Hand-over after the visit to the soft-robotics teaching lab

They drive a soft five-finger robot hand with air and want a glove for the operator's right hand. When a finger curls, the matching robot finger should get air pressure in proportion. Their course is about control without electronics, so nothing between finger and air may use electricity. They would take 20 gloves a year. Cost matters moderately: a mid-priced lab instrument.

**Air**
- Clean, dry bench air at 60 kPa, up to 5 L/min. The bench relief valve opens at 90 kPa, and the glove must hold that.
- The bench line and the robot's five lines end in female luer slip sockets (ISO 80369-7).
- Output from 0 to 50 kPa at full curl, with all five fingers within 15% of 50. Pressure should start within the first fifth of the curl.
- If the sensing of a finger fails, that robot finger must vent.

**Wearer**
- Hand breadth about 85 mm. First finger segments 18 to 19 mm thick, fingertips 14; thumb 21 and 17. Allow for fingers 2 mm thicker.
- Forearm girth behind the wrist 185 to 210 mm.
- Finger joints bend 90, 100 and 70° from knuckle to tip, thumb joints 55 and 80°. All must stay free.
- The wrist is held straight in use.
- No finger should feel more than 1.5 N of pull at full curl.
- Nothing more than 5 mm above the backs of the fingers.
- At most 120 g worn, without the lines to bench and robot. Sessions last about an hour, indoors, on bare skin.
- It must come off by opening it, without drawing the hand through anything closed.
- A tug on the air lines must not reach the fittings or disturb the output.

Lab staff will service it with hand tools.

---

**What a finger can give**

A finger gives a lot of travel and very little force. A cord over the back of the middle finger runs at radii of 11.5, 9.7 and 8.1 mm. Through 90, 100 and 70° that makes 18 + 17 + 10 = 45 mm. Its guide tube ends at the middle joint, because one standing 5 mm past it would add 5 mm of travel and raise the output to 53 kPa. The other fingers give 44 to 45 mm, the thumb 27. The force limit is 1.5 N.

A tube kinked at the knuckle would be simpler. But it meters flow, so the pressure would depend on what the robot finger is doing. I need a regulator: the finger sets a force, and output air pushes back on a piston until the two balance. It can't fit in 5 mm on a finger, so five regulators go on the forearm and only cords, their guides, cuffs, fingertip tapes and straps go on the fingers.

An elastic link between cord and regulator turns travel into force. For the middle finger I use 1.2 mm silicone cord, 43 mm free. At full curl it is 89.5 mm long, a stretch of 2.08. With a shear modulus of 0.55 MPa it pulls 0.55 × 1.13 mm² × (2.08 − 1/2.08²) = 1.15 N. The index gets 1.3 mm cord and the thumb 1.5 mm, so all five pull 1.13 to 1.21 N.

**Balancing 50 kPa with 1.2 N**

The piston is 6 mm in a 9.5 mm barrel, sealed by a rolling silicone membrane. Its effective diameter is 7.75 mm, so 47 mm². At 50 kPa it pushes 2.4 N; at 90 kPa, 4.2 N. An O-ring with 0.5 N of drag would hide 0.5/47 = 11 kPa, which is why the membrane rolls.

Return band and membrane take about 0.6 N more. Pulled directly, each cord would need 3 N, twice the limit, and a fist would drag the forearm band with 15 N. A smaller piston would cut the force, but at 12 mm² the 0.07 N of friction I expect costs 6 kPa instead of 1.5. So I add a lever: the link pulls 17.5 mm from the fulcrum and the slider is pushed at 7 mm, a ratio of 2.5. Output is (2.5 × link − 0.6)/47, or 47 kPa on the little finger and 52 on the index.

The lever passes through the slider and pushes a cross pin on its axis. A peg 8 mm off the axis would cock the slider: 3 N × 8 mm over its 48 mm body is 0.5 N at each end, and at a friction of 0.2 that costs 0.2 N, or 4 kPa.

**Valves that don't drag**

A sealed spool has the O-ring's problem again. Instead, each valve is a U of 1.2 × 2 mm silicone tube hung between a fixed and a moving steel stub. I take it as kinked shut with its legs 4.3 mm apart and passing from 4.5. The stubs stand in lanes 3.1 mm apart, so the legs can pass each other. At hold they are 3 mm apart lengthwise, and √(3² + 3.1²) = 4.3. At the end of travel they are 7.0 apart, and the 11 mm tube is a plain half round.

The slider moves 6.5 mm between stops, one tube opening as the other folds. With the finger straight it floats 1 mm short of hold, the vent just open. If the cord breaks, the return band draws the lever back and the channel vents.

Tube varies, so each fixed stub can be pressed 1.5 mm deeper or shallower until its valve just shuts. Only friction keeps that setting. The stub tube is therefore ordered at 2 mm +0.02/−0.01 and its seats reamed to 1.97.

**Pieces for a hundred regulators a year**

Five per glove makes 100 regulators, too few for injection tools. The body is a clear polypropylene straw, 12 mm outside and 11.2 inside, light and see-through for trimming. The 10.8 mm slider is turned and milled in acetal, which slides well and holds pressed pins and stubs. Saddle, end plug and lever are printed in PA12, with pin and stub seats drilled or reamed. The barrel is cut polypropylene tube and the cap is turned in polypropylene. Only the membrane needs a mould, a simple one for pressing silicone. Straps, cuffs, fingertip tapes and bands are laser-cut fabric wrapped to shape.

I buy the steel pins, luers, barbed fittings, hook tape, cord rings, rubber bands and silicone tube.

**Holding on to skin**

Five links pull 6 N along the arm. The foam pad under the band has about 3550 mm². At a friction of 0.55 it needs 11 N of squeeze, or 3.1 kPa, about 23 mmHg. Skin capillaries are usually taken to close at about 32, so little is left, and the friction must be measured. A fingertip cuff, 12 mm wide round 14 mm, has 530 mm²; by grip alone, at a friction of 0.5, it would need about 34 mmHg at full curl, and 54 if friction over the joints raises the pull to 1.91 N. The band has little to spare at 23, so an 8 mm tape, sewn to the back of each cuff and to its lap, runs over the fingertip and takes the pull instead, at some cost in touch. The cuff slides back until its tape is taut. The tape bears on some 70 mm² of the tip, so 1.91 N makes 27 kPa there, or 200 mmHg, while the finger is curled. That is six times those 32, so a broader tip piece must spread it.

Each link pulls some 18 mm above the skin, a nose-down moment of 22 N mm. The saddle's foot runs forward to a foam rest 44 mm ahead of its stitches, which takes this with 0.5 N. Thread laces the five sleeves together against yaw.

**Lines**

Bench air enters a luer tee and is shared out by a cross and two more tees. On each sleeve a barbed cross joins fill, vent, feedback and output. The fill hose has a slack arch for the slider's stroke. Thread stays, shorter than the hoses beside them, tie the manifold to the saddles. A fabric keeper on the band squeezes the five output lines by 0.3 mm. Tugs from either side end in the band, but pass through the luers on the way.

**Building and opening it**

The empty saddles are sewn to the band first. Stubs go into slider and plug, the U tubes are pushed on, and the set slides into the straw to be trimmed. Membrane, cap and barrel follow as one nose, held by a cross pin. Each regulator slides into its saddle from the front, the thumb's first, and is locked by the plug pin. Lever, fulcrum pin and pull pin come next, then link, cord and hoses. A sliding hitch in each cord sets the zero on the wearer.

A return band changes without tools. A valve tube is slower: cut the lacing, tip the neighbouring regulator aside, drive out the pull pin through the far wall, remove the fulcrum and plug pins, then trim again afterwards.

**Against the request**

- No electricity: met.
- In proportion: half the middle finger's travel gives 25 kPa by calculation, all of it 48. But on reversing from full curl, about 6 mm of cord travel is lost to friction and valve overlap. Whether that will do must be asked of the lab.
- 50 kPa within 15%: calculated 47 to 52, give or take 1.5 for friction; fingers 2 mm thicker add about 4. Index and thumb, calculated at about 51.5, can thus reach 57 of the 57.5 allowed, and slightly stiffer silicone would take them over: missed. Both links need a longer free length, worked out from measured cord travel. To be tested.
- Start within a fifth of the curl: about an eighth, the thumb a sixth, by calculation. A higher lever ratio delays it, and the thumb has little to spare. To be tested.
- Holding 90 kPa: to be tested. Whether the kinks shut against 60 kPa needs a flow test on one channel before anything else is built.
- Venting on a slack or broken cord: provided by the return band; to be tested.
- Pull per finger: the links give 1.21 N at most in balance, about 1.3 on fingers 2 mm thicker, but the cord's friction over the bent joints adds to that. At a friction of only 0.1 round 260° it makes 1.21 × e^0.454 = 1.91 N: missed. The cord needs a slippery bed over the joints, and the lever a higher ratio with weaker links to match, all sized from measured friction. To be tested.
- Height on the fingers: missed at the knuckles. Straps and guides stand only about 4 mm high, but feedback loops swing over the little and ring fingers' knuckles, some 30 mm up, and the thumb's loop stands about 10 mm off its knuckle. A barbed elbow must replace the straight tip and luer on each piston cap, so that the loops turn back behind the knuckles.
- Joint freedom: cords allow the full range; to be tested on hands.
- Fit: met. The band closes on 175 to 225 mm, and fingers 2 mm thicker take 6.3 mm of lap, where cuffs can give 9 and straps 12.
- Mass: estimated 80 g against 120; to be weighed.
- Luer connections: met, male slip cones at inlet and outlets, 4 mm at the tip with a 6% taper.
- Supply of 5 L/min: not shown to fill five robot fingers fast enough. Filling time must be worked out from their volume, which the lab has to give.
- Taking it off: met. Band, straps and cuffs all open, and an open cuff lifts off the fingertip with its tape.
- Tugs: missed. They pull on the luers before keeper or stays take them, and the band's grip is spent on the links' 6 N. A strap of their own, higher up the arm, must hold the lab's lines, with slack to the luers.
- An hour's comfort, above all under the fingertip tapes: to be tested. If the band creeps, the hitches must be reset.
- Service with hand tools: simple for a return band; slow for a valve tube, because the fulcrum pin is glued and must be punched out and glued again. To be tested.
- Cost: not costed. Parts and hours must be priced before release.

I accept two limits. A cord senses only a finger's total curl, not each joint. And the cords cross the wrist, with the regulators' noses over the back of the hand, so the glove relies on a straight wrist.

Not yet in the model below, and all five hold up release:
- cord beds, lever ratio and weaker links
- longer links for index and thumb
- elbows for the feedback loops
- broader fingertip pieces
- a strap for the lab's lines

design.py (build123d, millimetres) builds the pieces and their assembly, and ends with product, the parts list, where each made piece names the folder of its shop programs. Its other words: bodies: what moves as one, the first standing still; joins: how the copies of a body hold; joints: a tree, each at 0 in the pose drawn; stops: copies that meet at the end of a range; loops: pins that close a linkage; couples: gears, screws, belts and cables; springs: their two ends; cables: drawn only; order: each copy with the way it comes from, and how far; show: about six seconds of the product at work; stands: false if it is held, hung or bolted down; mounted: what a wall, door or bench holds; slings: cloth or cord fast to two bodies; yearly: how many are made in a year; spec: the ratings, loads, sizes and flows of such a product; drives: what moves each axis; tolerances: datums, sizes and fits that matter, by piece. Part 1 of 2:

FILE: design.py
"""Pneumatic input glove: five cords from the fingertips work five straw regulators on the forearm."""
import math

from build123d import *


# ---------------------------------------------------------------- the wearer
HEIGHT = 95  # plane of the hand above the hanging outlets
DIGITS = ("Little", "Ring", "Middle", "Index", "Thumb")  # copies are numbered in this order
KNUCKLE_AT = {"Little": (77, -37, -5), "Ring": (87, -16, -1), "Middle": (92, 8, 0), "Index": (91, 30, -6), "Thumb": (67, 46, -24)}
AIM = {"Little": (-4, 2, 10), "Ring": (1, 2, 0), "Middle": (3, 2, 0), "Index": (6, 1, 0), "Thumb": (16, 12, -45)}  # spread, droop, roll
SEGMENTS = {"Little": (39, 18, 21), "Ring": (46, 22, 23), "Middle": (49, 25, 23), "Index": (46, 20, 22), "Thumb": (35, 29)}
FINGER_JOINTS = {"knuckle": 90, "middle joint": 100, "end joint": 70}  # degrees of bending
THUMB_JOINTS = {"knuckle": 55, "end joint": 80}
KNUCKLE_SWELL, JOINT_GAP, TIP_DOME = 1.5, 0.05, 8
ARM_AT, ARM_SPREAD, ARM_DROOP = (-77, 20, -8), -12, 6  # middle of the wrist band
ARM_R, ARM_FLAT = 28, 5  # under the band the forearm is two half rounds, this far to each side
ARM_ROWS = [  # along the forearm from the band: x, y0, y1, z0, z1, fullness
    (-86, -16, 49, -28, 30, 2.1), (-82, -19, 52, -31, 33, 2.1), (-70, -22, 51, -31, 33, 2.1), (-45, -29, 45, -30, 31, 2.1),
    (-16, -33, 34, -28, 28, 2.15), (0, -33, 33, -28, 28, 2.15), (14, -33, 33, -28, 28, 2.15), (38, -32, 31, -22, 25, 2.2),
    (62, -31, 29, -16, 25, 2.3), (84, -32, 30, -12, 27, 2.4), (106, -34, 35, -9, 29, 2.4), (128, -36, 43, -4, 32, 2.5),
    (148, -38, 49, 2, 35, 2.3), (162, -34, 51, 8, 36, 2.1), (170, -27, 50, 12, 34, 2.1), (176, -16, 45, 17, 29, 2.1)]
THUMB_ROOT, THUMB_ROOT_R = (14, 18, -19), 14
SKIN = "#e2a48c plastic"

# ---------------------------------------------------------------- what the fingers wear
STRAP_W, STRAP_T, CUFF_W, CUFF_T = 15, 1, 12, 0.5
STRAP_BORE = {"Little": 18, "Ring": 19, "Middle": 19, "Index": 19, "Thumb": 21}
CUFF_BORE = {"Little": 14, "Ring": 14, "Middle": 14, "Index": 14, "Thumb": 17}
STRAP_AT = {"Little": 23.5, "Ring": 30, "Middle": 34, "Index": 30, "Thumb": 20}  # from the knuckle
BARE_TIP = 4.5
TIP_TAPE_W, TIP_TAPE_T, TIP_TAPE_END, TIP_TAPE_BEND = 8, 0.5, 8, 1  # over the fingertip, so the cuff needn't hold the cord's pull by its grip
GUIDE_D, GUIDE_BORE, GUIDE_L, LONG_GUIDE_L = 3, 1.6, 31, 37  # the long one ends at the middle joint, since standing past it would add travel
GUIDE_FROM = {"Little": 9, "Ring": 14, "Middle": 12, "Index": 14, "Thumb": 6}
CORD_D, HAND_SWELL = 1, 1  # the back of the hand stands so far above the little finger's knuckle
# Angles round a finger start at the thumb's side and pass over the top.
STRAP_HOOKS, STRAP_LAP_END = (155, 340), 225  # 25 mm of lap, so 12 are left on a finger 4 mm thicker; under the finger
CUFF_HOOKS, CUFF_LAP_END = (195, 350), 225  # 16 mm of lap, so a cuff closes on 9 mm more girth; under the finger
HOOK_BASE, HOOK_H, HOOK_PITCH, HOOK_SIZE, HOOK_MARGIN = 0.4, 1, 1.6, (1, 0.7), 1
STEP_R, STEP_PAST = 3, 20  # where the outer end climbs on to the hooks, so many degrees past the inner end
STRIP_END, STRIP_CORNER = 1.5, 1
SEAM_D, SEAM_STEP = 0.3, 15  # the thread round the edge of a hook patch, and degrees between its points
SNUG = 0.25  # a band sinks so far into the skin

# ---------------------------------------------------------------- wrist band
BAND_W, BAND_T = 20, 1
PAD_W, PAD_T, PAD_END = BAND_W, 2, 4  # bare foam rubber, whose grip on the skin takes the 6 N of a fist at under 25 mmHg
BAND_HOOKS, BAND_LAP_END, PAD_SPAN = (-88, 30), -5, (-80, 235)  # closes on 175 to 225 mm of girth, and the pad's gap lies at the band's opening
KEEPER_W, KEEPER_T, KEEPER_END, KEEPER_SQUEEZE = 16, 0.5, 0.6, 0.3  # a tab, sewn to the band and tight round the five output lines, takes a tug on them
KEEPER_SEAM, KEEPER_ANGLE, KEEPER_LAP = 55, -32, 90  # angles round the arm, as round a finger, but the lap's is round the lines
VALVE_ON_BAND = {  # clock from the top, fan, dip, sleeve behind the band's middle: each nose lies beside its cord
    "Little": (74.5, 5, 0, 15), "Ring": (49.5, 7, 2.5, 15), "Middle": (24.5, 11, 2.5, 11), "Index": (0, 14.5, 2, 11), "Thumb": (-20, 13.5, 3, 14)}

# ---------------------------------------------------------------- regulator: x from the sleeve's rear end, z away from the band
SLEEVE_D, STRAW_WALL, SLEEVE_L = 12, 0.4, 88
SLEEVE_BORE = SLEEVE_D - 2 * STRAW_WALL
STROKE, HOLD = 6.5, 1  # from where the slider floats with the finger straight, hold lies so far ahead
VENT, FILL = HOLD - STROKE / 2, HOLD + STROKE / 2
TUBE_D, TUBE_BORE, HOSE_D, HOSE_BORE, KINK_D, KINK_BORE = 3.2, 1.6, 2.5, 1.5, 2, 1.2
# Each valve is a U of 60 Shore A silicone tube between a fixed and a moving steel stub. These stand in two lanes, so the legs pass each other. At hold they are 4.3 apart
# and the U is kinked shut; it passes from 4.5, and at the stop it is a half round with no kink. Each fixed stub is trimmed either way to the kink point of its own tube,
# and tube from a coil with a thick or thin wall is cut to a free length of 9.5 to 13
KINK_FREE, KINK_GRIP, KINK_LEAD, TRIM, HOSE_GRIP = 11, 2, 3, 1.5, 4
MOVING_Y, MOVING_Z, FIXED_Y, FIXED_Z = 1, 1.7, -2.1, 1.2  # tips of the stubs
STRETCHED_BORE = 1.9  # of a tube where it is pushed over a stub
STUB_D, STUB_WALL, STUB_DROP, STUB_BEND_R, STUB_SEAT_D = 2, 0.25, 3, 3, 1.97
STUB_LIMITS = (-0.01, 0.02)  # the capillary is ordered and gauged to these, so every stub is tight in its reamed seat and a valve keeps its trim
SUPPLY_LEG_X, LEG_PITCH = 10.5, 7
FILL_LEG_X = SUPPLY_LEG_X + KINK_LEAD - HOLD
EXHAUST_LEG_X = FILL_LEG_X + LEG_PITCH
VENT_LEG_X = EXHAUST_LEG_X + HOLD + KINK_LEAD
FIN_W, FIN_L, FIN_FROM_LEG = 3.6, 5, STUB_BEND_R + TRIM  # the plug's two fins stand out through the slit and hold the fixed stubs
PIPE_Z, PIPE_L = FIXED_Z + STUB_DROP + STUB_BEND_R, FIN_FROM_LEG + FIN_L + TRIM + HOSE_GRIP
SLIT_Y, SLIT_W, SLIT_L = -0.7, 6.8, VENT_LEG_X + FIN_FROM_LEG + FIN_L
PLUG_D, PLUG_L, FLANGE_L, LEAD_IN, PLUG_ROOF_Z = 10.8, 7, 1.5, 0.5, 2
CHEEK_ROOM, CHEEK_PLAY = 1.5, 0.5  # the tubes fold between a cheek of the plug and one of the slider
PLUG_CHEEK_Y, SLIDER_CHEEK_Y = FIXED_Y - CHEEK_ROOM, MOVING_Y + CHEEK_ROOM
SLIDER_D, SLIDER_END, BULKHEAD, BRIDGE_END = 10.8, 57, 15, 1.7
SLIDER_X, STUB_L = PLUG_L - VENT, SLIDER_D / 2 + HOSE_GRIP - MOVING_Z
BRIDGE_Y, BRIDGE_Z = MOVING_Y - BRIDGE_END, MOVING_Z + KINK_GRIP  # tubes butt on the bridge from both sides
LUG_X, LUG_L, LUG_Z, STOP_L = 29, 2.5, -1, 2
STOP_X = LUG_X + LUG_L + FILL
PIN_D, PIN_L, CAP_PIN_X, CAP_PIN_Z = 2, 12, 84.5, -2.8
PIN_SEAT_D, PLUG_SEAT_D = 1.98, 2.97  # a light press: 1% strain in the plastic
# A lever, hinged in the saddle, passes through the slider and pushes it on its axis, so the slider isn't cocked and the cord pulls only 0.4 of the piston's force.
# Its flank points at the fulcrum and stands upright at hold, where it rolls on the pull pin. It leans toward the thumb, where the cord passes the nose
PULL_X, PULL_PIN_L, ACCESS_D, LEVER_CLOCK, LEVER_RATIO = 50, 10, 2.5, 45, 2.5
FULCRUM_X, FULCRUM_DROP = PULL_X + HOLD - PIN_D / 2, 7
FULCRUM_D, FULCRUM_L, FULCRUM_BORE, FULCRUM_MOUTH, FULCRUM_BOSS_D = 1.2, 8, 1.25, 1.6, 4  # the pin's last 2 mm go in with epoxy, so none reaches the lever
LEVER_W, LEVER_T, LEVER_PLAY, LEVER_NECK_D, LEVER_HEAD_D, HEAD_T = 3.2, 2.5, 0.25, 2, 3.6, 1
WINDOW_W, WINDOW_Z, WINDOW_WALL = 2.3, (6.5, 8.5), 1.2  # the window round the pull pin, from the fulcrum
LINK_Z, RUBBER_Z, LEVER_NECK = LEVER_RATIO * FULCRUM_DROP, 18.5, (16.5, 19)  # from the fulcrum
MORTISE_W, MORTISE = LEVER_T + 2 * LEVER_PLAY, (-5, 3.4)  # through the slider, from the pull pin
SLOT_W, SLOT_L, HUB_SLOT_L = 4, 14, 2  # in the sleeve, on either side
PLUG_PIN_X, PLUG_CLOCK, PLUG_HOLE_D = 3.5, 60, 3.7
PEG_D, PEG_DEPTH, PEG_BODY_D, PEG_HEAD_D, PEG_LEAD_IN = 3, 6, 3.6, 4.5, 0.3  # the plug pin
PEG_NECK_Z, PEG_GROOVE, RUBBER_D = 7.5, 1.5, 0.5
LOOP_D, LOOP_BORE, LOOP_BACK, LOOP_FRONT_L, LOOP_GAP, LEVER_GAP, LOOP_HOLE_D = 14.6, 12.3, 1.5, 9, SLIT_W + 0.2, 6, 3.9
FOOT_W, FOOT_ON_BAND, FOOT_TAB, FOOT_R, FOOT_SINKS, FOOT_WINDOW = 10, 22, 4, 2, 0.2, (33, 20, 5)  # the window: middle, length, width
RIB_W, RIB_H = 1, 3.3  # along both edges of the foot, from ring to ring
EYE_D, STITCH_X, STITCH_PITCH = 1.5, 14, (10, 6)
EYE_X = -FLANGE_L - LOOP_BACK - FOOT_TAB / 2
REST_X, REST_L = 58, 10  # a pad of foam under the foot's front end rests on the wrist and takes the cord's moment
REST_T = {"Little": 4, "Ring": 4, "Middle": 6, "Index": 6, "Thumb": 6}
PISTON_D, CROWN_X, PISTON_NOSE = 6, 70, 1
MEMBRANE_T, MEMBRANE_FOLD_X, BEAD_BORE, BEAD_L = 0.5, 66, 7, 2
CAP_PILOT_D, CAP_PILOT_L, CAP_GROOVE_D, CAP_GROOVE_L, CAP_LIP_D, CAP_LIP_L = 9.4, 7, 7.5, 3, 8.4, 2
CAP_SPIGOT_L = CAP_PILOT_L + CAP_GROOVE_L + CAP_LIP_L
CAP_COLLAR_D, CAP_COLLAR_L, CAP_BODY_D, CAP_NOSE_D, CAP_NOSE_L, CAP_L = 12, 4, 7.5, 5.5, 6, 25
CAP_BORE, CAP_WAY_D, CAP_WAY_L, DRILL_POINT = 1.9, 2, 21, 0.3
BARREL_D, BARREL_BORE, BARREL_X, BARREL_LEAD_IN = 11, 9.5, 62, 0.3
BEAD_X = SLEEVE_L - CAP_PILOT_L - (CAP_GROOVE_L + BEAD_L) / 2
TIP_L, TIP_HUB_D, TIP_HUB_L, TIP_FLANGE_D, TIP_RAMP = 18, 5.8, 8, 6.6, 2  # the part that stands out
TIP_NECK_D, TIP_NOSE_D, TIP_BORE = 3.8, 2, 1.2
TIP_SOCKET_L, TIP_WHOLE_L = 10, 32  # the cap holds the tip at its neck and at its nose
LUER_D, LUER_L, LUER_TAPER = 4, 7.5, 0.06  # ISO 80369-7 slip cone
LUER_SEATS = 6.5
LUER_BODY_L, LUER_BODY_D, LUER_RIB_D = 9, 4.4, 5.8
BARB_L, BARB_STEM_D, BARB_D, LUER_BARB_D, BARB_BORE = 5, HOSE_BORE, 1.9, 2.2, 1.1
HUB_R, HUB_D, HUB_PROUD = 3, 3.4, 0.3  # body of a tee or cross
JUNCTION_X, JUNCTION_Z = 74, (SLEEVE_D + HUB_D) / 2 + HUB_PROUD  # it lies on the sleeve
LACING_W, LACING_T, THREAD_D = 1, 0.25, 0.4  # lacing tape ties each junction to its sleeve, and thread stays the manifold
FILL_WAY = [(18.5, 1, 17), (40, 2, 17), (58, 6.5, 14.5)]  # a slack arch, which takes up the stroke
VENT_WAY = [(52, -7, 10)]
MANIFOLD_R, MANIFOLD_D = 4, 5
LINK_D = {"Little": 1.2, "Ring": 1.2, "Middle": 1.2, "Index": 1.3, "Thumb": 1.5}  # matched, so that each pulls about 1.2 N at full curl
LINK_L = {"Little": 56, "Ring": 56, "Middle": 56, "Index": 64, "Thumb": 56}  # from eye to eye, with the finger straight
LINK_FREE = {"Little": 43, "Ring": 43, "Middle": 43, "Index": 50.5, "Thumb": 44}  # between the knots, so each is preloaded with about 0.17 N
LINK_END, KNOT_SWELL, KNOT_TAIL = 4.5, 2, 3  # what an eye and its overhand knot take of the length
RING_D, RING_WIRE = 4.4, 0.6  # link and cord meet in a closed steel ring, so the cord can't saw the silicone
FLAG_L, FLAG_W, FLAG_T, FLAG_CORNER, FLAG_CLOSES = 18, 9, 0.5, 0.5, 13
FLAG_LEANS = {"Little": 80, "Ring": 75, "Middle": 75, "Index": 100, "Thumb": -150}  # from the lever toward the nose, and clear of it
HITCH_AT, HITCH_TURNS = 12, 3  # the cord returns from the ring to a taut-line hitch, which sets the zero

# ---------------------------------------------------------------- air lines
MANIFOLD_AT, MANIFOLD_AIM, THUMB_TEE_ROLL, INLET_TEE_ROLL = (-123.5, 16.5, 28), (54, -10, 11), 29, 168
LINK_HOSE_L = 2 * BARB_L + 0.5
TIP_CAP_D, TIP_CAP_L = 3.6, 7
RING_TEE_BEHIND, RING_TEE_ROLL = 17, 206
OUTLET_X, OUTLET_Y, OUTLET_R = -100, 62, 5.5
BUNDLE_R, BUNDLE_ORDER = 2.8, ("Thumb", "Little", "Ring", "Middle", "Index")  # the five lines lie in a ring in the keeper
# Points that each hose passes between its two ends
SUPPLY_WAYS = {
    "Little": [(-112.5, -20.5, 7.5)],
    "Ring": [],
    "Middle": [(-105, 3, 29)],
    "Index": [(-127, 48.5, 31.5), (-127, 24.5, 37.5), (-95.5, 11, 40)],
    "Thumb": [],
}
FEEDBACK_WAYS = {
    "Little": [(-2, -56, -5), (12.5, -64.5, 13.5), (44.5, -75, 26.5), (57, -55.5, 9.5)],
    "Ring": [(5, -40, 18), (31, -54.5, 31.5), (58.5, -54, 36), (63, -31, 19.5)],
    "Middle": [(3, -27.5, 34.5), (15, -39, 47.5), (45, -54, 52.5), (70.5, -46, 43.5), (74.5, -11, 28.5), (67, -4.5, 21.5)],
    "Index": [(5.5, -4, 35), (33, -31.5, 40.5), (64.5, -31.5, 46.5), (81.5, -3.5, 38), (67, 20, 12.5)],
    "Thumb": [(10.5, 32, 19.5), (24.5, 31.5, 4.5), (37, 51, -17), (69, 60, -12), (71.5, 46, -4.5)],
}
OUTPUT_WAYS = {
    "Little": [(-13, -39, 32.5), (4.5, -26.5, 52), (6, 3.5, 44.5), (-1, 28, 25.5), (-8.5, 29, 12), (-14.5, 36.5, 0), (-24.5, 44.5, -12.5), (-42.5, 52, -23.5)],
    "Ring": [(-3.5, -10.5, 37), (8, 9, 39), (3.5, 28.5, 24.5), (-0.5, 27, 15.5), (-6.5, 34.5, 0), (-16.5, 42.5, -16), (-41.5, 48.5, -27.5)],
    "Middle": [(9, 9.5, 35), (7.5, 28, 24.5), (4, 27.5, 15.5), (2.5, 34.5, -2), (-10.5, 39.5, -25), (-42, 45, -34.5)],
    "Index": [(-5.5, 38.5, 48), (-25.5, 37.5, 50), (-28.5, 38.5, 39), (8.5, 31.5, 24), (16, 27.5, 17.5), (13, 36, -8.5), (-8, 43, -24), (-41.5, 50.5, -33.5)],
    "Thumb": [(12.5, 44, 4), (-9.5, 46.5, -30), (-42, 54, -30.5)],
}

# ---------------------------------------------------------------- tie of braided cord: lashes the outermost sleeve to the next, its spare length coiled
TIE_D, TIE_X = 1.2, 79
LACE_X, LASH_TURNS, LASH_LEAVES = 64, 2, 25  # thread laces all five sleeves together; it crosses under the links, and leaves each so many degrees before its underside
TIE_TAILS = ([(-23, -44, -1), (-19.5, -46.5, -12), (-12, -49, -25)], [(-24.5, -44, -2), (-18, -42, -12), (2, -40, -18), (18, -41, -30)])
COIL_LEAD, COIL_AT, COIL_AIM = [(-25, -45.5, 7), (-27.5, -48, 16)], (-30, -37, 32), (66, -14, 40)
COIL_SIZE, COIL_TURNS, COIL_SHRINK, COIL_PITCH = (18, 10), 3, 0.9, 1.4


# ---------------------------------------------------------------- places
def aimed(at, spread=0, droop=0, roll=0):
    return Pos(at) * Rot(0, 0, spread) * Rot(0, droop, 0) * Rot(roll, 0, 0)


def point(place, x=0, y=0, z=0):
    return (place * Pos(x, y, z)).position


def way(place, x=0, y=0, z=0):
    return (point(place, x, y, z) - point(place)).normalized()


def strung(start, end, up):
    """At start, with x toward end and z as near to up as that leaves."""
    along = (end - start).normalized()
    return Plane(start, x_dir=along, z_dir=up - along * up.dot(along)).location


HAND = Pos(0, 0, HEIGHT)
ARM = aimed(ARM_AT, ARM_SPREAD, ARM_DROOP)


def segment_place(digit, k):
    return aimed(KNUCKLE_AT[digit], *AIM[digit]) * Pos(sum(SEGMENTS[digit][:k]), 0, 0)


def head_r(digit, k):
    """Radius of joint k of a digit, over which its cord is drawn."""
    if k == len(SEGMENTS[digit]) - 1:
        return CUFF_BORE[digit] / 2 + 0.6
    return STRAP_BORE[digit] / 2 + (KNUCKLE_SWELL if k == 0 else -0.3)


def strap_place(digit):
    """The little finger's strap closes on the thumb's side."""
    return segment_place(digit, 0) * Pos(STRAP_AT[digit], 0, 0) * Rot(0, 0, 180 if digit == "Little" else 0)


def guide_place(digit):
    return segment_place(digit, 0) * Pos(GUIDE_FROM[digit], 0, (STRAP_BORE[digit] + GUIDE_D) / 2)


def cuff_place(digit):
    return segment_place(digit, len(SEGMENTS[digit])) * Pos(-BARE_TIP - CUFF_W / 2, 0, 0)


def valve_place(digit):
    clock, fan, dip, behind = VALVE_ON_BAND[digit]
    rise = ARM_R + PAD_T + BAND_T + LOOP_D / 2 - FOOT_SINKS + (FOOT_ON_BAND - behind) * math.tan(math.radians(dip))
    return ARM * Pos(0, -math.copysign(ARM_FLAT, clock), 0) * Rot(clock, 0, 0) * aimed((0, 0, rise), fan, dip) * Pos(-behind, 0, 0)


LEVER_PLANE, PLUG_PIN = aimed((PULL_X, 0, 0), roll=-LEVER_CLOCK), aimed((PLUG_PIN_X, 0, 0), roll=-PLUG_CLOCK)
FULCRUM = LEVER_PLANE * Pos(FULCRUM_X - PULL_X, 0, -FULCRUM_DROP)
PULL_PIN, FULCRUM_PIN = LEVER_PLANE * Rot(90, 0, 0), FULCRUM * Rot(-90, 0, 0)
LEVER = FULCRUM * Rot(0, math.degrees(math.atan2(PULL_X - FULCRUM_X, FULCRUM_DROP) - math.asin(PIN_D / 2 / math.hypot(PULL_X - FULCRUM_X, FULCRUM_DROP))), 0)
RUBBER_FROM, RUBBER_TO = point(PLUG_PIN, z=PEG_NECK_Z + PEG_GROOVE / 2), point(LEVER, z=RUBBER_Z)
RETURN_BAND = strung(RUBBER_FROM, RUBBER_TO, way(PLUG_PIN, z=1) + way(LEVER, z=1))
CAP_PIN = aimed((CAP_PIN_X, 0, CAP_PIN_Z), roll=90)
SUPPLY_STUB, VENT_STUB = aimed((SUPPLY_LEG_X, FIXED_Y, FIXED_Z), 180), aimed((VENT_LEG_X, FIXED_Y, FIXED_Z))
FILL_STUB, EXHAUST_STUB = (aimed((x, MOVING_Y, MOVING_Z), droop=-90) for x in (FILL_LEG_X, EXHAUST_LEG_X))
REST = aimed((REST_X, 0, -LOOP_D / 2), roll=180)


def over_joint(digit, k, x=0):
    return point(segment_place(digit, k), x, 0, head_r(digit, k) + CORD_D + (HAND_SWELL if (digit, k) == ("Little", 0) else 0))


def link_place(digit):
    """At the lever's neck, with x along the taut cord to the knuckle."""
    lever = valve_place(digit) * LEVER
    return strung(point(lever, z=LINK_Z), over_joint(digit, 0), way(lever, z=1))


def ring_place(digit):
    return link_place(digit) * Pos(LINK_L[digit] + (RING_D - RING_WIRE) / 2, 0, 0)


def guide_l(digit):
    return LONG_GUIDE_L if digit == "Middle" else GUIDE_L


def ranges(digit):
    return THUMB_JOINTS if digit == "Thumb" else FINGER_JOINTS


def cord_travel(digit):
    """Radius times angle at each joint, and what a guide adds that stands out past its joint."""
    wound = sum((head_r(digit, k) + CORD_D / 2) * math.radians(bend) for k, bend in enumerate(ranges(digit).values()))
    return round(wound + max(0, GUIDE_FROM[digit] + guide_l(digit) - SEGMENTS[digit][0]))


def flag_place(digit):
    return ring_place(digit) * Rot(FLAG_LEANS[digit], 0, 0)


TIP_IN_CAP = Pos(SLEEVE_L + CAP_L + TIP_L, 0, 0) * Rot(0, 0, 180)
LUER_IN_TIP = Rot(0, 0, 180) * Pos(LUER_L - LUER_SEATS, 0, 0)
JUNCTION = aimed((JUNCTION_X, 0, JUNCTION_Z), 45)
FAR_LEG, SUPPLY_LEG, VENT_LEG, NEAR_LEG = 0, 90, 180, 270


def leg(place, angle):
    """At the shoulder of a fitting's barb, with x pointing out of it."""
    return place * Rot(0, 0, angle) * Pos(HUB_R, 0, 0)


def luer_barb(place):
    return place * Pos(LUER_BODY_L, 0, 0)


def tip_nose(place):
    return place * Pos(TIP_L, 0, 0)


def facing(place):
    """The shoulder of a barb that meets this one inside a link hose."""
    return place * Pos(LINK_HOSE_L, 0, 0) * Rot(0, 0, 180)


MANIFOLD = aimed(MANIFOLD_AT, *MANIFOLD_AIM)
RIGHT_TIP, SPARE_TIP, LEFT_TIP = (MANIFOLD * Rot(0, 0, angle) * Pos(MANIFOLD_R + LUER_L - LUER_SEATS, 0, 0) for angle in (0, 90, 180))
THUMB_TEE = facing(tip_nose(RIGHT_TIP)) * Pos(-HUB_R, 0, 0) * Rot(THUMB_TEE_ROLL, 0, 0) * Rot(0, 0, -90)
INLET_TEE = facing(tip_nose(LEFT_TIP)) * Pos(-HUB_R, 0, 0) * Rot(INLET_TEE_ROLL, 0, 0)
RING_TEE = valve_place("Ring") * Pos(-RING_TEE_BEHIND, FIXED_Y, PIPE_Z) * Rot(RING_TEE_ROLL, 0, 0)
FEEDS = {"Little": leg(RING_TEE, 90), "Ring": leg(RING_TEE, 0), "Middle": leg(MANIFOLD, 270), "Index": leg(THUMB_TEE, 0), "Thumb": leg(THUMB_TEE, 180)}


KEEPER_R = BUNDLE_R + TUBE_D / 2 - KEEPER_SQUEEZE
KEEPER_AT = Vector(ARM_FLAT, 0) + Vector(ARM_R + PAD_T + 2 * BAND_T + HOOK_H + 2 * KEEPER_T + KEEPER_R, 0).rotate(Axis.Z, KEEPER_ANGLE)


def in_bundle(digit, r):
    return Pos(Vector(0, r, 0).rotate(Axis.X, 360 * BUNDLE_ORDER.index(digit) / len(DIGITS)))


def outlet_place(digit):
    return aimed((OUTLET_X, OUTLET_Y, LUER_L - HEIGHT), ARM_SPREAD, -90) * in_bundle(digit, OUTLET_R)


def bundle_place(digit):
    """Where an output line enters the keeper, with x pointing to the hand."""
    return ARM * Pos(KEEPER_W / 2, KEEPER_AT.X, KEEPER_AT.Y) * in_bundle(digit, BUNDLE_R)


def pipe_end(stub):
    """Where a hose leaves a fixed stub, with x pointing out of it."""
    return stub * Pos(PIPE_L, 0, PIPE_Z - FIXED_Z)


def feedback_ends(digit):
    valve = valve_place(digit)
    return leg(valve * JUNCTION, NEAR_LEG), luer_barb(valve * TIP_IN_CAP * LUER_IN_TIP)


def output_ends(digit):
    return leg(valve_place(digit) * JUNCTION, FAR_LEG), luer_barb(outlet_place(digit))


# ---------------------------------------------------------------- helpers
def turned(outline):
    """A face to revolve about X, from (x, diameter) corners."""
    with BuildSketch() as sketch:
        with BuildLine():
            Polyline([(x, d / 2) for x, d in outline], close=True)
        make_face()
    return sketch.sketch


def polar(centre, r, angle):
    return Vector(centre) + Vector(r, 0).rotate(Axis.Z, angle)


def wrap(rolls, start, end):
    """A strip drawn taut, counter-clockwise, round rolls (centre, radius): its bends as (centre, radius, from, to)."""
    angles = [start]
    for (a, ra), (b, rb) in zip(rolls, rolls[1:]):
        step = Vector(b) - Vector(a)
        normal = math.degrees(math.atan2(step.Y, step.X) - math.acos((ra - rb) / step.length))
        angles.append(angles[-1] + (normal - angles[-1]) % 360)
    angles.append(angles[-1] + (end - angles[-1]) % 360)
    return [(Vector(c), r, a, b) for (c, r), a, b in zip(rolls, angles, angles[1:])]


def strip_section(bends, t, ends):
    """The section of a wrapped strip of thickness t, with a flat of length ends at either end."""
    with BuildSketch(Plane.YZ) as sketch:
        with BuildLine():
            tips = []
            for out in (0, t):
                c, r, a, _ = bends[0]
                at = polar(polar(c, r + out, a), ends, a - 90)
                first = at
                for c, r, a, b in bends:
                    Line(at, polar(c, r + out, a))
                    at = ThreePointArc(*(polar(c, r + out, angle) for angle in (a, (a + b) / 2, b))) @ 1
                tips.append((first, Line(at, polar(at, ends, b + 90)) @ 1))
            for inner, outer in zip(*tips):
                Line(inner, outer)
        make_face()
    return sketch.sketch


def step_roll(centre, r, t, angle):
    """The small bend by which a strip comes down from its lap of radius r."""
    return polar(centre, math.hypot(r - STEP_R, 1.2 * t), angle), STEP_R


def ring_bends(bore, t, ridge_d, hooks, lap_end):
    """A finger band: lap, step, thumb's side, ridge over the guide or cord, and the side that carries the hooks."""
    r, centre = bore / 2, (0, 0)
    lap_r = r + t + HOOK_H
    rolls = [(centre, lap_r), step_roll(centre, lap_r, t, hooks[1] + STEP_PAST), (centre, r), ((0, r + ridge_d / 2), ridge_d / 2), (centre, r)]
    return wrap(rolls, lap_end, hooks[1])


def strap_bends(digit):
    return ring_bends(STRAP_BORE[digit], STRAP_T, GUIDE_D, STRAP_HOOKS, STRAP_LAP_END)


def cuff_bends(digit):
    return ring_bends(CUFF_BORE[digit], CUFF_T, CORD_D, CUFF_HOOKS, CUFF_LAP_END)


def tip_tape_bends(digit):
    """Lengthwise, from the cuff's lap round the fingertip to the ridge on the cuff's back."""
    r, edge, bend = CUFF_BORE[digit] / 2, CUFF_W / 2, TIP_TAPE_BEND
    dome = r + 1
    return wrap([((edge, bend - r - 2 * CUFF_T - HOOK_H), bend), ((edge + BARE_TIP - dome, 0), dome), ((edge, r + CORD_D + CUFF_T - bend), bend)], -90, 90)


def band_bends():
    r, near, far = ARM_R + PAD_T, (-ARM_FLAT, 0), (ARM_FLAT, 0)
    return wrap([(far, r), (near, r), (far, r + BAND_T + HOOK_H)], -90, BAND_LAP_END)


def pad_bends():
    near, far = (-ARM_FLAT, 0), (ARM_FLAT, 0)
    return wrap([(far, ARM_R), (near, ARM_R)], *PAD_SPAN)


def keeper_bends():
    """Round the lines and over its own end, up across the band's hooks, and down to its seam."""
    far, r, lap_r = (ARM_FLAT, 0), ARM_R + PAD_T + BAND_T, KEEPER_R + KEEPER_T + 0.1
    start = -KEEPER_LAP
    return wrap([(KEEPER_AT, KEEPER_R), step_roll(KEEPER_AT, lap_r, KEEPER_T, start - 2 * STEP_PAST), (KEEPER_AT, lap_r),
                 (far, r + HOOK_H), step_roll(far, r + HOOK_H, BAND_T, BAND_HOOKS[1]), (far, r)], start, KEEPER_SEAM)


def flag_bends():
    return wrap([((0, 0), RING_D / 2)], 180 - FLAG_CLOSES, FLAG_CLOSES)


def strip(bends, t, width, ends=STRIP_END, corner=STRIP_CORNER):
    with BuildPart() as part:
        extrude(strip_section(bends, t, ends).moved(Pos(-width / 2, 0, 0)), amount=width, dir=(1, 0, 0))
        fillet(part.edges().filter_by(GeomType.LINE).filter_by(lambda edge: abs(edge.length - t) < 1e-6), corner)
    return part.part


def straw(d, bore, length):
    with BuildPart() as part:
        with BuildSketch(Plane.YZ):
            Circle(d / 2)
            Circle(bore / 2, mode=Mode.SUBTRACT)
        extrude(amount=length)
    return part.part


def stretched_d(d, bore):
    return round(math.sqrt(d**2 - bore**2 + STUB_D**2), 1)


def hose(path, d, bore, stubs=()):
    """Along a path; stubs are the tips (place, length) that its ends are stretched over."""
    through = Wire([Edge.make_line(path @ 0 - path % 0, path @ 0), *path.edges(), Edge.make_line(path @ 1, path @ 1 + path % 1)])
    with BuildPart() as part:
        for line, across, stretched, mode in ((path, d, stretched_d(d, bore), Mode.ADD), (through, bore, STRETCHED_BORE, Mode.SUBTRACT)):
            with BuildSketch(Plane(line @ 0, z_dir=line % 0)):
                Circle(across / 2)
            sweep(path=line, mode=mode)
            for tip, grip in stubs:
                flare = turned([(-grip, 0), (-grip, stretched), (0, stretched), (1, across - 0.3), (1, 0)])
                revolve(tip * flare, axis=Axis(point(tip), way(tip, x=1)), mode=mode)
    return part.part


def run(start, through, end):
    """The free run of a hose between two places whose x points along it, out of what holds it."""
    if not through and way(start, x=1).cross(point(end) - point(start)).length < 1e-6:
        return Edge.make_line(point(start), point(end))
    return Edge.make_spline([point(start), *map(Vector, through), point(end)], [way(start, x=1), way(end, x=-1)], scale=False)


def over_barb(place):
    return Edge.make_line(point(place), point(place, BARB_L))


def over_stub(end):
    return Edge.make_line(point(end, -HOSE_GRIP / 2), point(end))


def barb(x, crest=BARB_D):
    """Outline of a barb whose shoulder lies at x."""
    return [(x, BARB_STEM_D), (x + BARB_L / 2, BARB_STEM_D), (x + BARB_L / 2, crest), (x + BARB_L, BARB_STEM_D)]


def luer_d(from_tip):
    return LUER_D + LUER_TAPER * from_tip


# ---------------------------------------------------------------- the wearer's hand
def arm_section(x, y0, y1, z0, z1, n):
    turns = [k * math.pi / 12 for k in range(24)]
    full = lambda v: math.copysign(abs(v) ** (2 / n), v)
    points = [(x, (y0 + y1 + (y1 - y0) * full(math.sin(t))) / 2, (z0 + z1 - (z1 - z0) * full(math.cos(t))) / 2) for t in turns]
    return Wire(Edge.make_spline([point(ARM, *p) for p in points], periodic=True, parameters=list(range(25))))


def make_forearm_and_palm():
    knuckle = point(segment_place("Thumb", 0))
    to_root = Vector(THUMB_ROOT) - knuckle
    with BuildPart() as part:
        add(Solid.make_loft([arm_section(*row) for row in ARM_ROWS]))
        with BuildSketch(Plane(knuckle, x_dir=to_root, z_dir=to_root.cross(Vector(0, 0, 1)))):
            with BuildLine():
                r, far = head_r("Thumb", 0), to_root.length
                RadiusArc((-r, 0), (0, r), r)
                Spline((0, r), (far * 0.65, THUMB_ROOT_R), (far + THUMB_ROOT_R, 0), tangents=((1, 0), (0, -1)))
                Line((far + THUMB_ROOT_R, 0), (-r, 0))
            make_face()
        revolve(axis=Axis(knuckle, to_root))
        for digit in DIGITS[:4]:
            with Locations(segment_place(digit, 0)):
                Cylinder(STRAP_BORE[digit] / 2 + 0.5, SEGMENTS[digit][0], rotation=(0, 90, 0), align=(Align.CENTER, Align.CENTER, Align.MIN), mode=Mode.SUBTRACT)
                Sphere(head_r(digit, 0), rotation=(90, 0, 90))
    return part.part


def make_segment(digit, k):
    length, cup = SEGMENTS[digit][k], head_r(digit, k) + JOINT_GAP
    last = k == len(SEGMENTS[digit]) - 1
    r = CUFF_BORE[digit] / 2 + SNUG if last else STRAP_BORE[digit] / 2 + SNUG if k == 0 else cup - 0.3
    rim = (math.sqrt(cup**2 - r**2), r)
    with BuildPart() as part:
        with BuildSketch():
            with BuildLine():
                RadiusArc((cup, 0), rim, -cup)
                if last:
                    Line(rim, (length - TIP_DOME, r))
                    EllipticalCenterArc((length - TIP_DOME, 0), TIP_DOME, r, start_angle=0, arc_size=90)
                    Line((length, 0), (cup, 0))
                else:
                    head = head_r(digit, k + 1)
                    level = Line(rim, (STRAP_AT[digit] + STRAP_W / 2 - 3, r)) @ 1 if k == 0 else rim
                    Spline(level, (length, head), tangents=((1, 0), (1, 0)))
                    RadiusArc((length, head), (length + head, 0), head)
                    Line((length + head, 0), (cup, 0))
            make_face()
        revolve(axis=Axis.X)
    return part.part


# ---------------------------------------------------------------- bands, guides and flags
def make_finger_strap():
    return strip(strap_bends("Middle"), STRAP_T, STRAP_W)


def make_small_finger_strap():
    return strip(strap_bends("Little"), STRAP_T, STRAP_W)


def make_thumb_strap():
    return strip(strap_bends("Thumb"), STRAP_T, STRAP_W)


def make_fingertip_cuff():
    return strip(cuff_bends("Middle"), CUFF_T, CUFF_W)


def make_thumb_cuff():
    return strip(cuff_bends("Thumb"), CUFF_T, CUFF_W)


def make_fingertip_tape():
    return strip(tip_tape_bends("Middle"), TIP_TAPE_T, TIP_TAPE_W, TIP_TAPE_END)


def make_thumb_tape():
    return strip(tip_tape_bends("Thumb"), TIP_TAPE_T, TIP_TAPE_W, TIP_TAPE_END)


def make_wrist_band():
    return strip(band_bends(), BAND_T, BAND_W)


def make_wrist_pad():
    return strip(pad_bends(), PAD_T, PAD_W, PAD_END)


def make_line_keeper():
    return strip(keeper_bends(), KEEPER_T, KEEPER_W, KEEPER_END, FLAG_CORNER)


def rest_pad(t):
    with BuildPart() as part:
        with BuildSketch():
            RectangleRounded(REST_L, FOOT_W, FOOT_R)
        extrude(amount=t)
    return part.part


def make_low_rest():
    return rest_pad(REST_T["Little"])


def make_high_rest():
    return rest_pad(REST_T["Middle"])


def make_tape_flag():
    """Folded round ring and knot, and stitched through the ring; link and cord run free in its fold."""
    return strip(flag_bends(), FLAG_T, FLAG_L, FLAG_W, FLAG_CORNER)


def make_hook_tape(r, width, span):
    """A patch of hook tape, as it lies on a band of outer radius r."""
    start, end = span
    rows = int(math.radians(end - start) * r / HOOK_PITCH)
    columns = int((width - 2 * HOOK_MARGIN) / HOOK_PITCH)
    with BuildPart() as part:
        with BuildSketch(Plane.XY.rotated((start, 0, 0))):
            with Locations((0, r + HOOK_BASE / 2)):
                Rectangle(width - 2 * HOOK_MARGIN, HOOK_BASE)
        revolve(axis=Axis.X, revolution_arc=end - start)
        with Locations([Rot(start + (end - start) * (k + 0.5) / rows - 90, 0, 0) * Pos((k % 2 - 0.5) * 0.4, 0, r + HOOK_H) for k in range(rows)]):
            with GridLocations(HOOK_PITCH, 0, columns, 1):
                Box(*HOOK_SIZE, HOOK_H - HOOK_BASE / 2, align=(Align.CENTER, Align.CENTER, Align.MAX))
    return part.part


def make_cord_guide():
    return straw(GUIDE_D, GUIDE_BORE, GUIDE_L)


def make_long_cord_guide():
    return straw(GUIDE_D, GUIDE_BORE, LONG_GUIDE_L)


# ---------------------------------------------------------------- regulator
def make_sleeve_loop():
    """A saddle, sewn to the empty band through its foot, which runs on under the sleeve to the rest. The regulator slides in from the front against its back;
    the front ring carries the lever's fulcrum and lets the pull pin pass right through, and the eye takes a stay"""
    back, front, ring_end = -FLANGE_L - LOOP_BACK, REST_X + REST_L / 2, FULCRUM_X + LOOP_FRONT_L / 2
    upward = (Align.CENTER, Align.CENTER, Align.MIN)
    with BuildPart() as part:
        with BuildSketch(Plane.XY.offset(-LOOP_D / 2)):
            with Locations((front, 0)):
                RectangleRounded(front - back + FOOT_TAB, FOOT_W, FOOT_R, align=(Align.MAX, Align.CENTER))
            with Locations((EYE_X, 0)):
                Circle(EYE_D / 2, mode=Mode.SUBTRACT)
            with Locations((STITCH_X, 0)), GridLocations(*STITCH_PITCH, 2, 2):
                Circle(EYE_D / 2, mode=Mode.SUBTRACT)
            with Locations((FOOT_WINDOW[0], 0)):
                SlotOverall(*FOOT_WINDOW[1:], mode=Mode.SUBTRACT)
        extrude(amount=(LOOP_D - LOOP_BORE) / 2)
        with BuildSketch(Plane.XY.offset(-LOOP_D / 2)):
            with GridLocations(0, FOOT_W - RIB_W, 1, 2):
                Rectangle(FULCRUM_X, RIB_W, align=(Align.MIN, Align.CENTER))
        extrude(amount=RIB_H)
        flank = polar((0, 0), LOOP_D / 2, 2 * math.degrees(math.atan(FOOT_W / LOOP_D)) - 90)  # tangent from the foot's edge
        for start, end in ((back, PLUG_L), (ring_end - LOOP_FRONT_L, ring_end)):
            with BuildSketch(Plane.YZ.offset(start)):
                with BuildLine():
                    Polyline((-flank.X, flank.Y), (-FOOT_W / 2, -LOOP_D / 2), (FOOT_W / 2, -LOOP_D / 2), flank)
                    ThreePointArc(flank, (0, LOOP_D / 2), (-flank.X, flank.Y))
                make_face()
            extrude(amount=end - start)
        with Locations(FULCRUM_PIN):
            Cylinder(FULCRUM_BOSS_D / 2, FULCRUM_L)
        revolve(turned([(-FLANGE_L, 0), (-FLANGE_L, LOOP_BORE), *(corner for x in (PLUG_L, ring_end) for corner in ((x - LEAD_IN, LOOP_BORE), (x, LOOP_BORE + LEAD_IN), (x + LEAD_IN, LOOP_BORE))),
                        (ring_end + LEAD_IN, 0)]), axis=Axis.X, mode=Mode.SUBTRACT)
        with Locations((0, SLIT_Y, PLUG_ROOF_Z)):
            Box(2 * front, LOOP_GAP, LOOP_D, align=upward, mode=Mode.SUBTRACT)
        with Locations(LEVER_PLANE):
            Box(2 * LOOP_FRONT_L, LEVER_GAP, LOOP_D, align=upward, mode=Mode.SUBTRACT)
        with Locations(FULCRUM):
            Box(FULCRUM_BOSS_D + 2 * LEAD_IN, MORTISE_W, LOOP_D, mode=Mode.SUBTRACT)
        with Locations(FULCRUM_PIN * Pos(0, 0, FULCRUM_L / 2)):
            CounterSinkHole(FULCRUM_BORE / 2, FULCRUM_MOUTH / 2, FULCRUM_L + 1, 90)
        with Locations(PLUG_PIN):
            Cylinder(LOOP_HOLE_D / 2, LOOP_D, align=upward, mode=Mode.SUBTRACT)
        with Locations(PULL_PIN):
            Cylinder(LOOP_HOLE_D / 2, 2 * LOOP_D, mode=Mode.SUBTRACT)
    return part.part


def make_sleeve():
    """Slit from the rear for the stubs, slotted for the lever, and drilled for plug pin and cap pin.
    The pull pin goes in through one wall, and is driven out through the other when the kink tubes are changed"""
    with BuildPart() as part:
        add(straw(SLEEVE_D, SLEEVE_BORE, SLEEVE_L))
        with BuildSketch():
            with Locations((0, SLIT_Y)):
                SlotCenterToCenter(2 * SLIT_L, SLIT_W)
        for roll, length in ((0, SLOT_L), (180, HUB_SLOT_L)):
            with BuildSketch(Plane(aimed((FULCRUM_X, 0, 0), roll=roll - LEVER_CLOCK))):
                SlotCenterToCenter(length, SLOT_W)
        with BuildSketch(Plane(PLUG_PIN)):
            Circle(PLUG_HOLE_D / 2)
        extrude(amount=SLEEVE_D, mode=Mode.SUBTRACT)
        with Locations(PULL_PIN):
            Cylinder(ACCESS_D / 2, 2 * SLEEVE_D, mode=Mode.SUBTRACT)
        with Locations(CAP_PIN):
            Cylinder(PIN_D / 2, 2 * SLEEVE_D, mode=Mode.SUBTRACT)
    return part.part


def make_end_plug():
    """It carries all that sets the valves: both fixed stubs in its fins, and both stops, its shoulder and the wall at the end of its cheek"""
    end, front_fin = STOP_X + STOP_L, VENT_LEG_X + FIN_FROM_LEG
    with BuildPart() as part:
        revolve(turned([(-FLANGE_L, 0), (-FLANGE_L, SLEEVE_D - 2 * LEAD_IN), (LEAD_IN - FLANGE_L, SLEEVE_D), (0, SLEEVE_D), (0, PLUG_D),
                        (end - LEAD_IN, PLUG_D), (end, PLUG_D - 2 * LEAD_IN), (end, 0)]), axis=Axis.X)
        with Locations((PLUG_L, SLIDER_CHEEK_Y - CHEEK_PLAY, 0)):
            Box(end, SLEEVE_D, SLEEVE_D, align=(Align.MIN, Align.MIN, Align.CENTER), mode=Mode.SUBTRACT)
        with BuildSketch(Plane.XZ.offset(-PLUG_CHEEK_Y)):
            Polygon((PLUG_L, -PLUG_D), (STOP_X, -PLUG_D), (STOP_X, PLUG_ROOF_Z), (front_fin, PLUG_ROOF_Z), (front_fin, PLUG_D), (PLUG_L, PLUG_D), align=None)
        extrude(amount=-SLEEVE_D, mode=Mode.SUBTRACT)
        for start in (SUPPLY_LEG_X - FIN_FROM_LEG - FIN_L, front_fin):
            with BuildSketch(Plane.YZ.offset(start)):
                with Locations((FIXED_Y, PIPE_Z)):
                    Rectangle(FIN_W, PIPE_Z - PLUG_ROOF_Z, align=(Align.CENTER, Align.MAX))
                    Circle(FIN_W / 2)
                    Circle(STUB_SEAT_D / 2, mode=Mode.SUBTRACT)
            extrude(amount=FIN_L)
        with Locations(PLUG_PIN):
            Cylinder(PLUG_SEAT_D / 2, SLEEVE_D, mode=Mode.SUBTRACT)
    return part.part


BRIDGE_X = (FILL_LEG_X - BRIDGE_END, EXHAUST_LEG_X + BRIDGE_END)


def make_slider():
    """Its bridge carries the two moving stubs past the fixed ones: forward, it unfolds the supply and folds the vent. Its lug meets the plug's wall, and its nose is the piston"""
    with BuildPart() as part:
        revolve(turned([(SLIDER_X, 0), (SLIDER_X, SLIDER_D), (SLIDER_END - LEAD_IN, SLIDER_D), (SLIDER_END, SLIDER_D - 2 * LEAD_IN), (SLIDER_END, PISTON_D),
                        (CROWN_X, PISTON_D), (CROWN_X, 0)]), axis=Axis.X)
        fillet(part.edges().sort_by(Axis.X)[-1], PISTON_NOSE)
        with Locations((SLIDER_END - BULKHEAD, BRIDGE_Y, 0)):
            Box(SLIDER_END, SLEEVE_D, SLEEVE_D, align=(Align.MAX, Align.MAX, Align.CENTER), mode=Mode.SUBTRACT)
        with BuildSketch(Plane.XZ.offset(-SLIDER_CHEEK_Y)):
            Rectangle(SLIDER_END - BULKHEAD, SLEEVE_D, align=(Align.MIN, Align.CENTER))
            with Locations((BRIDGE_X[0], BRIDGE_Z)):
                Rectangle(BRIDGE_X[1] - BRIDGE_X[0], SLEEVE_D, align=(Align.MIN, Align.MIN), mode=Mode.SUBTRACT)
            with Locations((LUG_X, LUG_Z)):
                Rectangle(LUG_L, SLEEVE_D, align=(Align.MIN, Align.MAX), mode=Mode.SUBTRACT)
        extrude(amount=SLEEVE_D, mode=Mode.SUBTRACT)
        with BuildSketch(Plane(LEVER_PLANE)):
            with Locations((sum(MORTISE) / 2, 0)):
                SlotCenterToCenter(MORTISE[1] - MORTISE[0], MORTISE_W)
        extrude(amount=SLIDER_D, both=True, mode=Mode.SUBTRACT)
        with Locations((FILL_LEG_X, MOVING_Y, 0), (EXHAUST_LEG_X, MOVING_Y, 0)):
            Cylinder(STUB_SEAT_D / 2, SLEEVE_D, mode=Mode.SUBTRACT)
        with Locations(PULL_PIN):
            Cylinder(PIN_SEAT_D / 2, SLEEVE_D, mode=Mode.SUBTRACT)
    return part.part


def make_lever():
    """From its fulcrum up along Z: hub, the window whose rear flank pushes the pull pin, and a neck that is an open hook for link and return band"""
    shoulder, neck_end = LEVER_NECK
    with BuildPart() as part:
        with BuildSketch(Plane.XZ):
            Circle(LEVER_W / 2)
            Rectangle(LEVER_W, shoulder, align=(Align.CENTER, Align.MIN))
            with Locations((WINDOW_W / 2, sum(WINDOW_Z) / 2)):
                SlotCenterToCenter(WINDOW_Z[1] - WINDOW_Z[0], WINDOW_W + 2 * WINDOW_WALL, rotation=90)
                SlotCenterToCenter(WINDOW_Z[1] - WINDOW_Z[0], WINDOW_W, rotation=90, mode=Mode.SUBTRACT)
        extrude(amount=LEVER_T / 2, both=True)
        with Locations(aimed((0, LEVER_T / 2, 0), roll=-90)):
            CounterSinkHole(FULCRUM_BORE / 2, FULCRUM_MOUTH / 2, LEVER_T + 1, 90)
        for z, d, height in ((shoulder, LEVER_NECK_D, neck_end - shoulder), (neck_end, LEVER_HEAD_D, HEAD_T)):
            with Locations((0, 0, z)):
                Cylinder(d / 2, height, align=(Align.CENTER, Align.CENTER, Align.MIN))
        fillet(part.edges().sort_by(Axis.Z)[-1], HEAD_T / 2)
    return part.part


PEG_SHOULDER, PEG_TOP = PLUG_D / 2, PEG_NECK_Z + PEG_GROOVE + HEAD_T
PEG_TIP = PEG_SHOULDER - PEG_DEPTH


def make_plug_pin():
    """Along X, from the sleeve's axis outward: the knurled shank is pressed in up to its shoulder, the body holds sleeve and saddle, the neck is an open hook."""
    neck_end = PEG_NECK_Z + PEG_GROOVE
    with BuildPart() as part:
        revolve(turned([(PEG_TIP, 0), (PEG_TIP, PEG_D - 2 * PEG_LEAD_IN), (PEG_TIP + PEG_LEAD_IN, PEG_D), (PEG_SHOULDER, PEG_D), (PEG_SHOULDER, PEG_BODY_D),
                        (PEG_NECK_Z, PEG_BODY_D), (PEG_NECK_Z, LEVER_NECK_D), (neck_end, LEVER_NECK_D), (neck_end, PEG_HEAD_D), (PEG_TOP, PEG_HEAD_D), (PEG_TOP, 0)]), axis=Axis.X)
    return part.part


def make_fixed_stub():
    """From its tip up and along X. How deep it is pressed into its fin trims the valve on the bench, so it is straight for that much on both sides.
    It is trimmed with plug and slider in their sleeve, where the tubes press them apart by their play"""
    with BuildLine(Plane.XZ) as line:
        FilletPolyline((0, 0), (0, PIPE_Z - FIXED_Z), (PIPE_L, PIPE_Z - FIXED_Z), radius=STUB_BEND_R)
    return hose(line.wire(), STUB_D, STUB_D - 2 * STUB_WALL)


def make_moving_stub():
    return straw(STUB_D, STUB_D - 2 * STUB_WALL, STUB_L)

def make_piston_barrel():
    """It butts on the cap's collar and shares its pin; its mouth leads the membrane's bead in."""
    with BuildPart() as part:
        revolve(turned([(BARREL_X, BARREL_BORE), (BARREL_X, BARREL_D), (SLEEVE_L, BARREL_D), (SLEEVE_L, BARREL_BORE + 2 * BARREL_LEAD_IN), (SLEEVE_L - BARREL_LEAD_IN, BARREL_BORE)]), axis=Axis.X)
        with Locations(CAP_PIN):
            Cylinder(PIN_D / 2, 2 * SLEEVE_D, mode=Mode.SUBTRACT)
    return part.part


def make_piston_membrane():
    """Bead in the cap's groove, skirt in the barrel, fold, and crown on the piston. It is moulded as it lies at rest, and its fold rolls 0.6 mm before air comes"""
    t, fold, rim = MEMBRANE_T, MEMBRANE_FOLD_X, BEAD_X + BEAD_L
    outer, inner, bead = BARREL_BORE / 2, PISTON_D / 2, BEAD_BORE / 2
    with BuildPart() as part:
        with BuildSketch():
            with BuildLine():
                for s in (0, t):
                    Line((BEAD_X, outer - s), (fold, outer - s))
                    ThreePointArc((fold, outer - s), (fold - (outer - inner) / 2 + s, (outer + inner) / 2), (fold, inner + s))
                    FilletPolyline((fold, inner + s), (CROWN_X + s, inner + s), (CROWN_X + s, 0), radius=PISTON_NOSE + s)
                Polyline((BEAD_X, outer), (rim, outer), (rim, bead), (BEAD_X, bead), (BEAD_X, outer - t))
                Line((CROWN_X, 0), (CROWN_X + t, 0))
            make_face()
        revolve(axis=Axis.X)
    return part.part


CAP_LIP = [(-CAP_SPIGOT_L, CAP_LIP_D - 2 * LEAD_IN), (LEAD_IN - CAP_SPIGOT_L, CAP_LIP_D), (CAP_LIP_L - CAP_SPIGOT_L, CAP_LIP_D)]
CAP_PILOT = [(-CAP_PILOT_L, CAP_PILOT_D - 2 * BARREL_LEAD_IN), (BARREL_LEAD_IN - CAP_PILOT_L, CAP_PILOT_D), (0, CAP_PILOT_D)]
CAP_FRONT = [(CAP_COLLAR_L, CAP_COLLAR_D), (2 * CAP_COLLAR_L, CAP_BODY_D), (CAP_L - CAP_NOSE_L, CAP_BODY_D), (CAP_L, CAP_NOSE_D)]


def make_piston_cap():
    """Its pilot is pinned in barrel and sleeve; its groove locks the membrane's bead and squeezes it by a fifth."""
    way_end, socket_end = CAP_WAY_L - CAP_SPIGOT_L, CAP_L - TIP_SOCKET_L
    with BuildPart() as part:
        revolve(turned([*CAP_LIP, (CAP_LIP_L - CAP_SPIGOT_L, CAP_GROOVE_D), (-CAP_PILOT_L, CAP_GROOVE_D), *CAP_PILOT, (0, CAP_COLLAR_D), *CAP_FRONT,
                        (CAP_L, TIP_NECK_D), (socket_end, TIP_NECK_D), (socket_end - DRILL_POINT * (TIP_NECK_D - CAP_BORE), CAP_BORE),
                        (way_end + DRILL_POINT * (CAP_WAY_D - CAP_BORE), CAP_BORE), (way_end, CAP_WAY_D), (-CAP_SPIGOT_L, CAP_WAY_D)]), axis=Axis.X)
        with Locations(Pos(-SLEEVE_L, 0, 0) * CAP_PIN):
            Cylinder(PIN_SEAT_D / 2, SLEEVE_D, mode=Mode.SUBTRACT)
    return part.part


# ---------------------------------------------------------------- bought parts
def make_dowel_pin(d, length):
    with BuildPart() as part:
        Cylinder(d / 2, length, align=(Align.CENTER, Align.CENTER, Align.MIN))
        chamfer(part.edges().filter_by(GeomType.CIRCLE), d / 10)
    return part.part


def make_return_band():
    """Stretched outside the sleeve, between the open hooks of plug pin and lever"""
    span, r = (RUBBER_TO - RUBBER_FROM).length, (LEVER_NECK_D + RUBBER_D) / 2
    with BuildPart() as part:
        with BuildLine() as loop:
            Line((0, r), (span, r))
            ThreePointArc((span, r), (span + r, 0), (span, -r))
            Line((span, -r), (0, -r))
            ThreePointArc((0, -r), (-r, 0), (0, r))
        with BuildSketch(Plane.YZ):
            with Locations((r, 0)):
                Circle(RUBBER_D / 2)
        sweep(path=loop.wire())
    return part.part


def make_elastic_link(digit):
    """An eye at each end, closed by an overhand knot with its tail: one round the lever's neck, one through the ring."""
    d, length = LINK_D[digit], LINK_L[digit]
    with BuildPart() as part:
        knots = []
        for x, inward, held_d in ((0, 1, LEVER_NECK_D), (length, -1, RING_WIRE)):
            eye = (held_d + d) / 2
            knots.append(x + inward * (eye + d))
            with Locations((x, 0, 0)):
                Torus(eye, d / 2 - 0.02, rotation=(0, 0, 90))
            with Locations((knots[-1], 0, 0)):
                Sphere(d * KNOT_SWELL / 2, rotation=(90, 0, 0))
            with Locations((knots[-1] + inward * KNOT_TAIL / 2, 0, 0.4 * d)):
                Cylinder(d / 2, KNOT_TAIL, rotation=(0, 90, 0))
        with BuildSketch(Plane.YZ.offset(knots[0])):
            Circle(d / 2)
        extrude(amount=knots[1] - knots[0])
    return part.part


def make_cord_ring():
    with BuildPart() as part:
        Torus((RING_D - RING_WIRE) / 2, RING_WIRE / 2, rotation=(90, 0, 0))
    return part.part


def blue_cone(cone_end, end):
    """From a female luer hub at x = 0 to a nose."""
    with BuildPart() as part:
        revolve(turned([(0, luer_d(LUER_SEATS)), (0, TIP_FLANGE_D), (1, TIP_FLANGE_D), (1 + TIP_RAMP, TIP_HUB_D), (TIP_HUB_L, TIP_HUB_D - 0.2), (TIP_L, TIP_NECK_D), (cone_end, TIP_NOSE_D),
                        (end - 1, TIP_NOSE_D), (end, TUBE_BORE), (end, TIP_BORE), (cone_end - 1, TIP_BORE), (TIP_HUB_L, luer_d(LUER_SEATS - TIP_HUB_L))]), axis=Axis.X)
    return part.part


def make_taper_tip():
    return blue_cone(TIP_L + TIP_SOCKET_L, TIP_WHOLE_L)


def make_luer_adapter():
    return blue_cone(TIP_L, TIP_L + BARB_L)


def make_luer_fitting():
    """Male cone toward -X, two grip ribs, barb toward +X."""
    ribs = [corner for x in (1.5, LUER_BODY_L - 3.5) for corner in ((x, LUER_BODY_D), (x + 0.5, LUER_RIB_D), (x + 2, LUER_RIB_D), (x + 2.5, LUER_BODY_D))]
    with BuildPart() as part:
        revolve(turned([(-LUER_L, 2 * BARB_BORE), (-LUER_L, LUER_D), (0, luer_d(LUER_L)), *ribs, (LUER_BODY_L, LUER_BODY_D), *barb(LUER_BODY_L, LUER_BARB_D),
                        (LUER_BODY_L + BARB_L, BARB_BORE), (LUER_BODY_L - 1, BARB_BORE)]), axis=Axis.X)
    return part.part


def fitting(barbs, cones=(), d=HUB_D):
    """Legs at these angles about Z, bored through to the middle."""
    with BuildPart() as part:
        Cylinder(d / 2 + 0.4, d + 2 * HUB_PROUD)
        for angles, r, outline in ((barbs, HUB_R, barb(HUB_R)), (cones, MANIFOLD_R, [(MANIFOLD_R, luer_d(LUER_L)), (MANIFOLD_R + LUER_L, LUER_D)])):
            for angle in angles:
                section = turned([(0, 0), (0, d), (r, d), *outline, (outline[-1][0], 0)])
                revolve(section.rotate(Axis.Z, angle), axis=Axis((0, 0, 0), polar((0, 0), 1, angle)))
        Cylinder(BARB_BORE * 0.8, BARB_BORE * 1.4, mode=Mode.SUBTRACT)
        for angle in (*barbs, *cones):
            with Locations(Rot(0, 0, angle)):
                Cylinder(BARB_BORE / 2, MANIFOLD_R + LUER_L, rotation=(0, 90, 0), align=(Align.CENTER, Align.CENTER, Align.MIN), mode=Mode.SUBTRACT)
    return part.part


def make_output_junction():
    return fitting((0, 90, 180, 270))
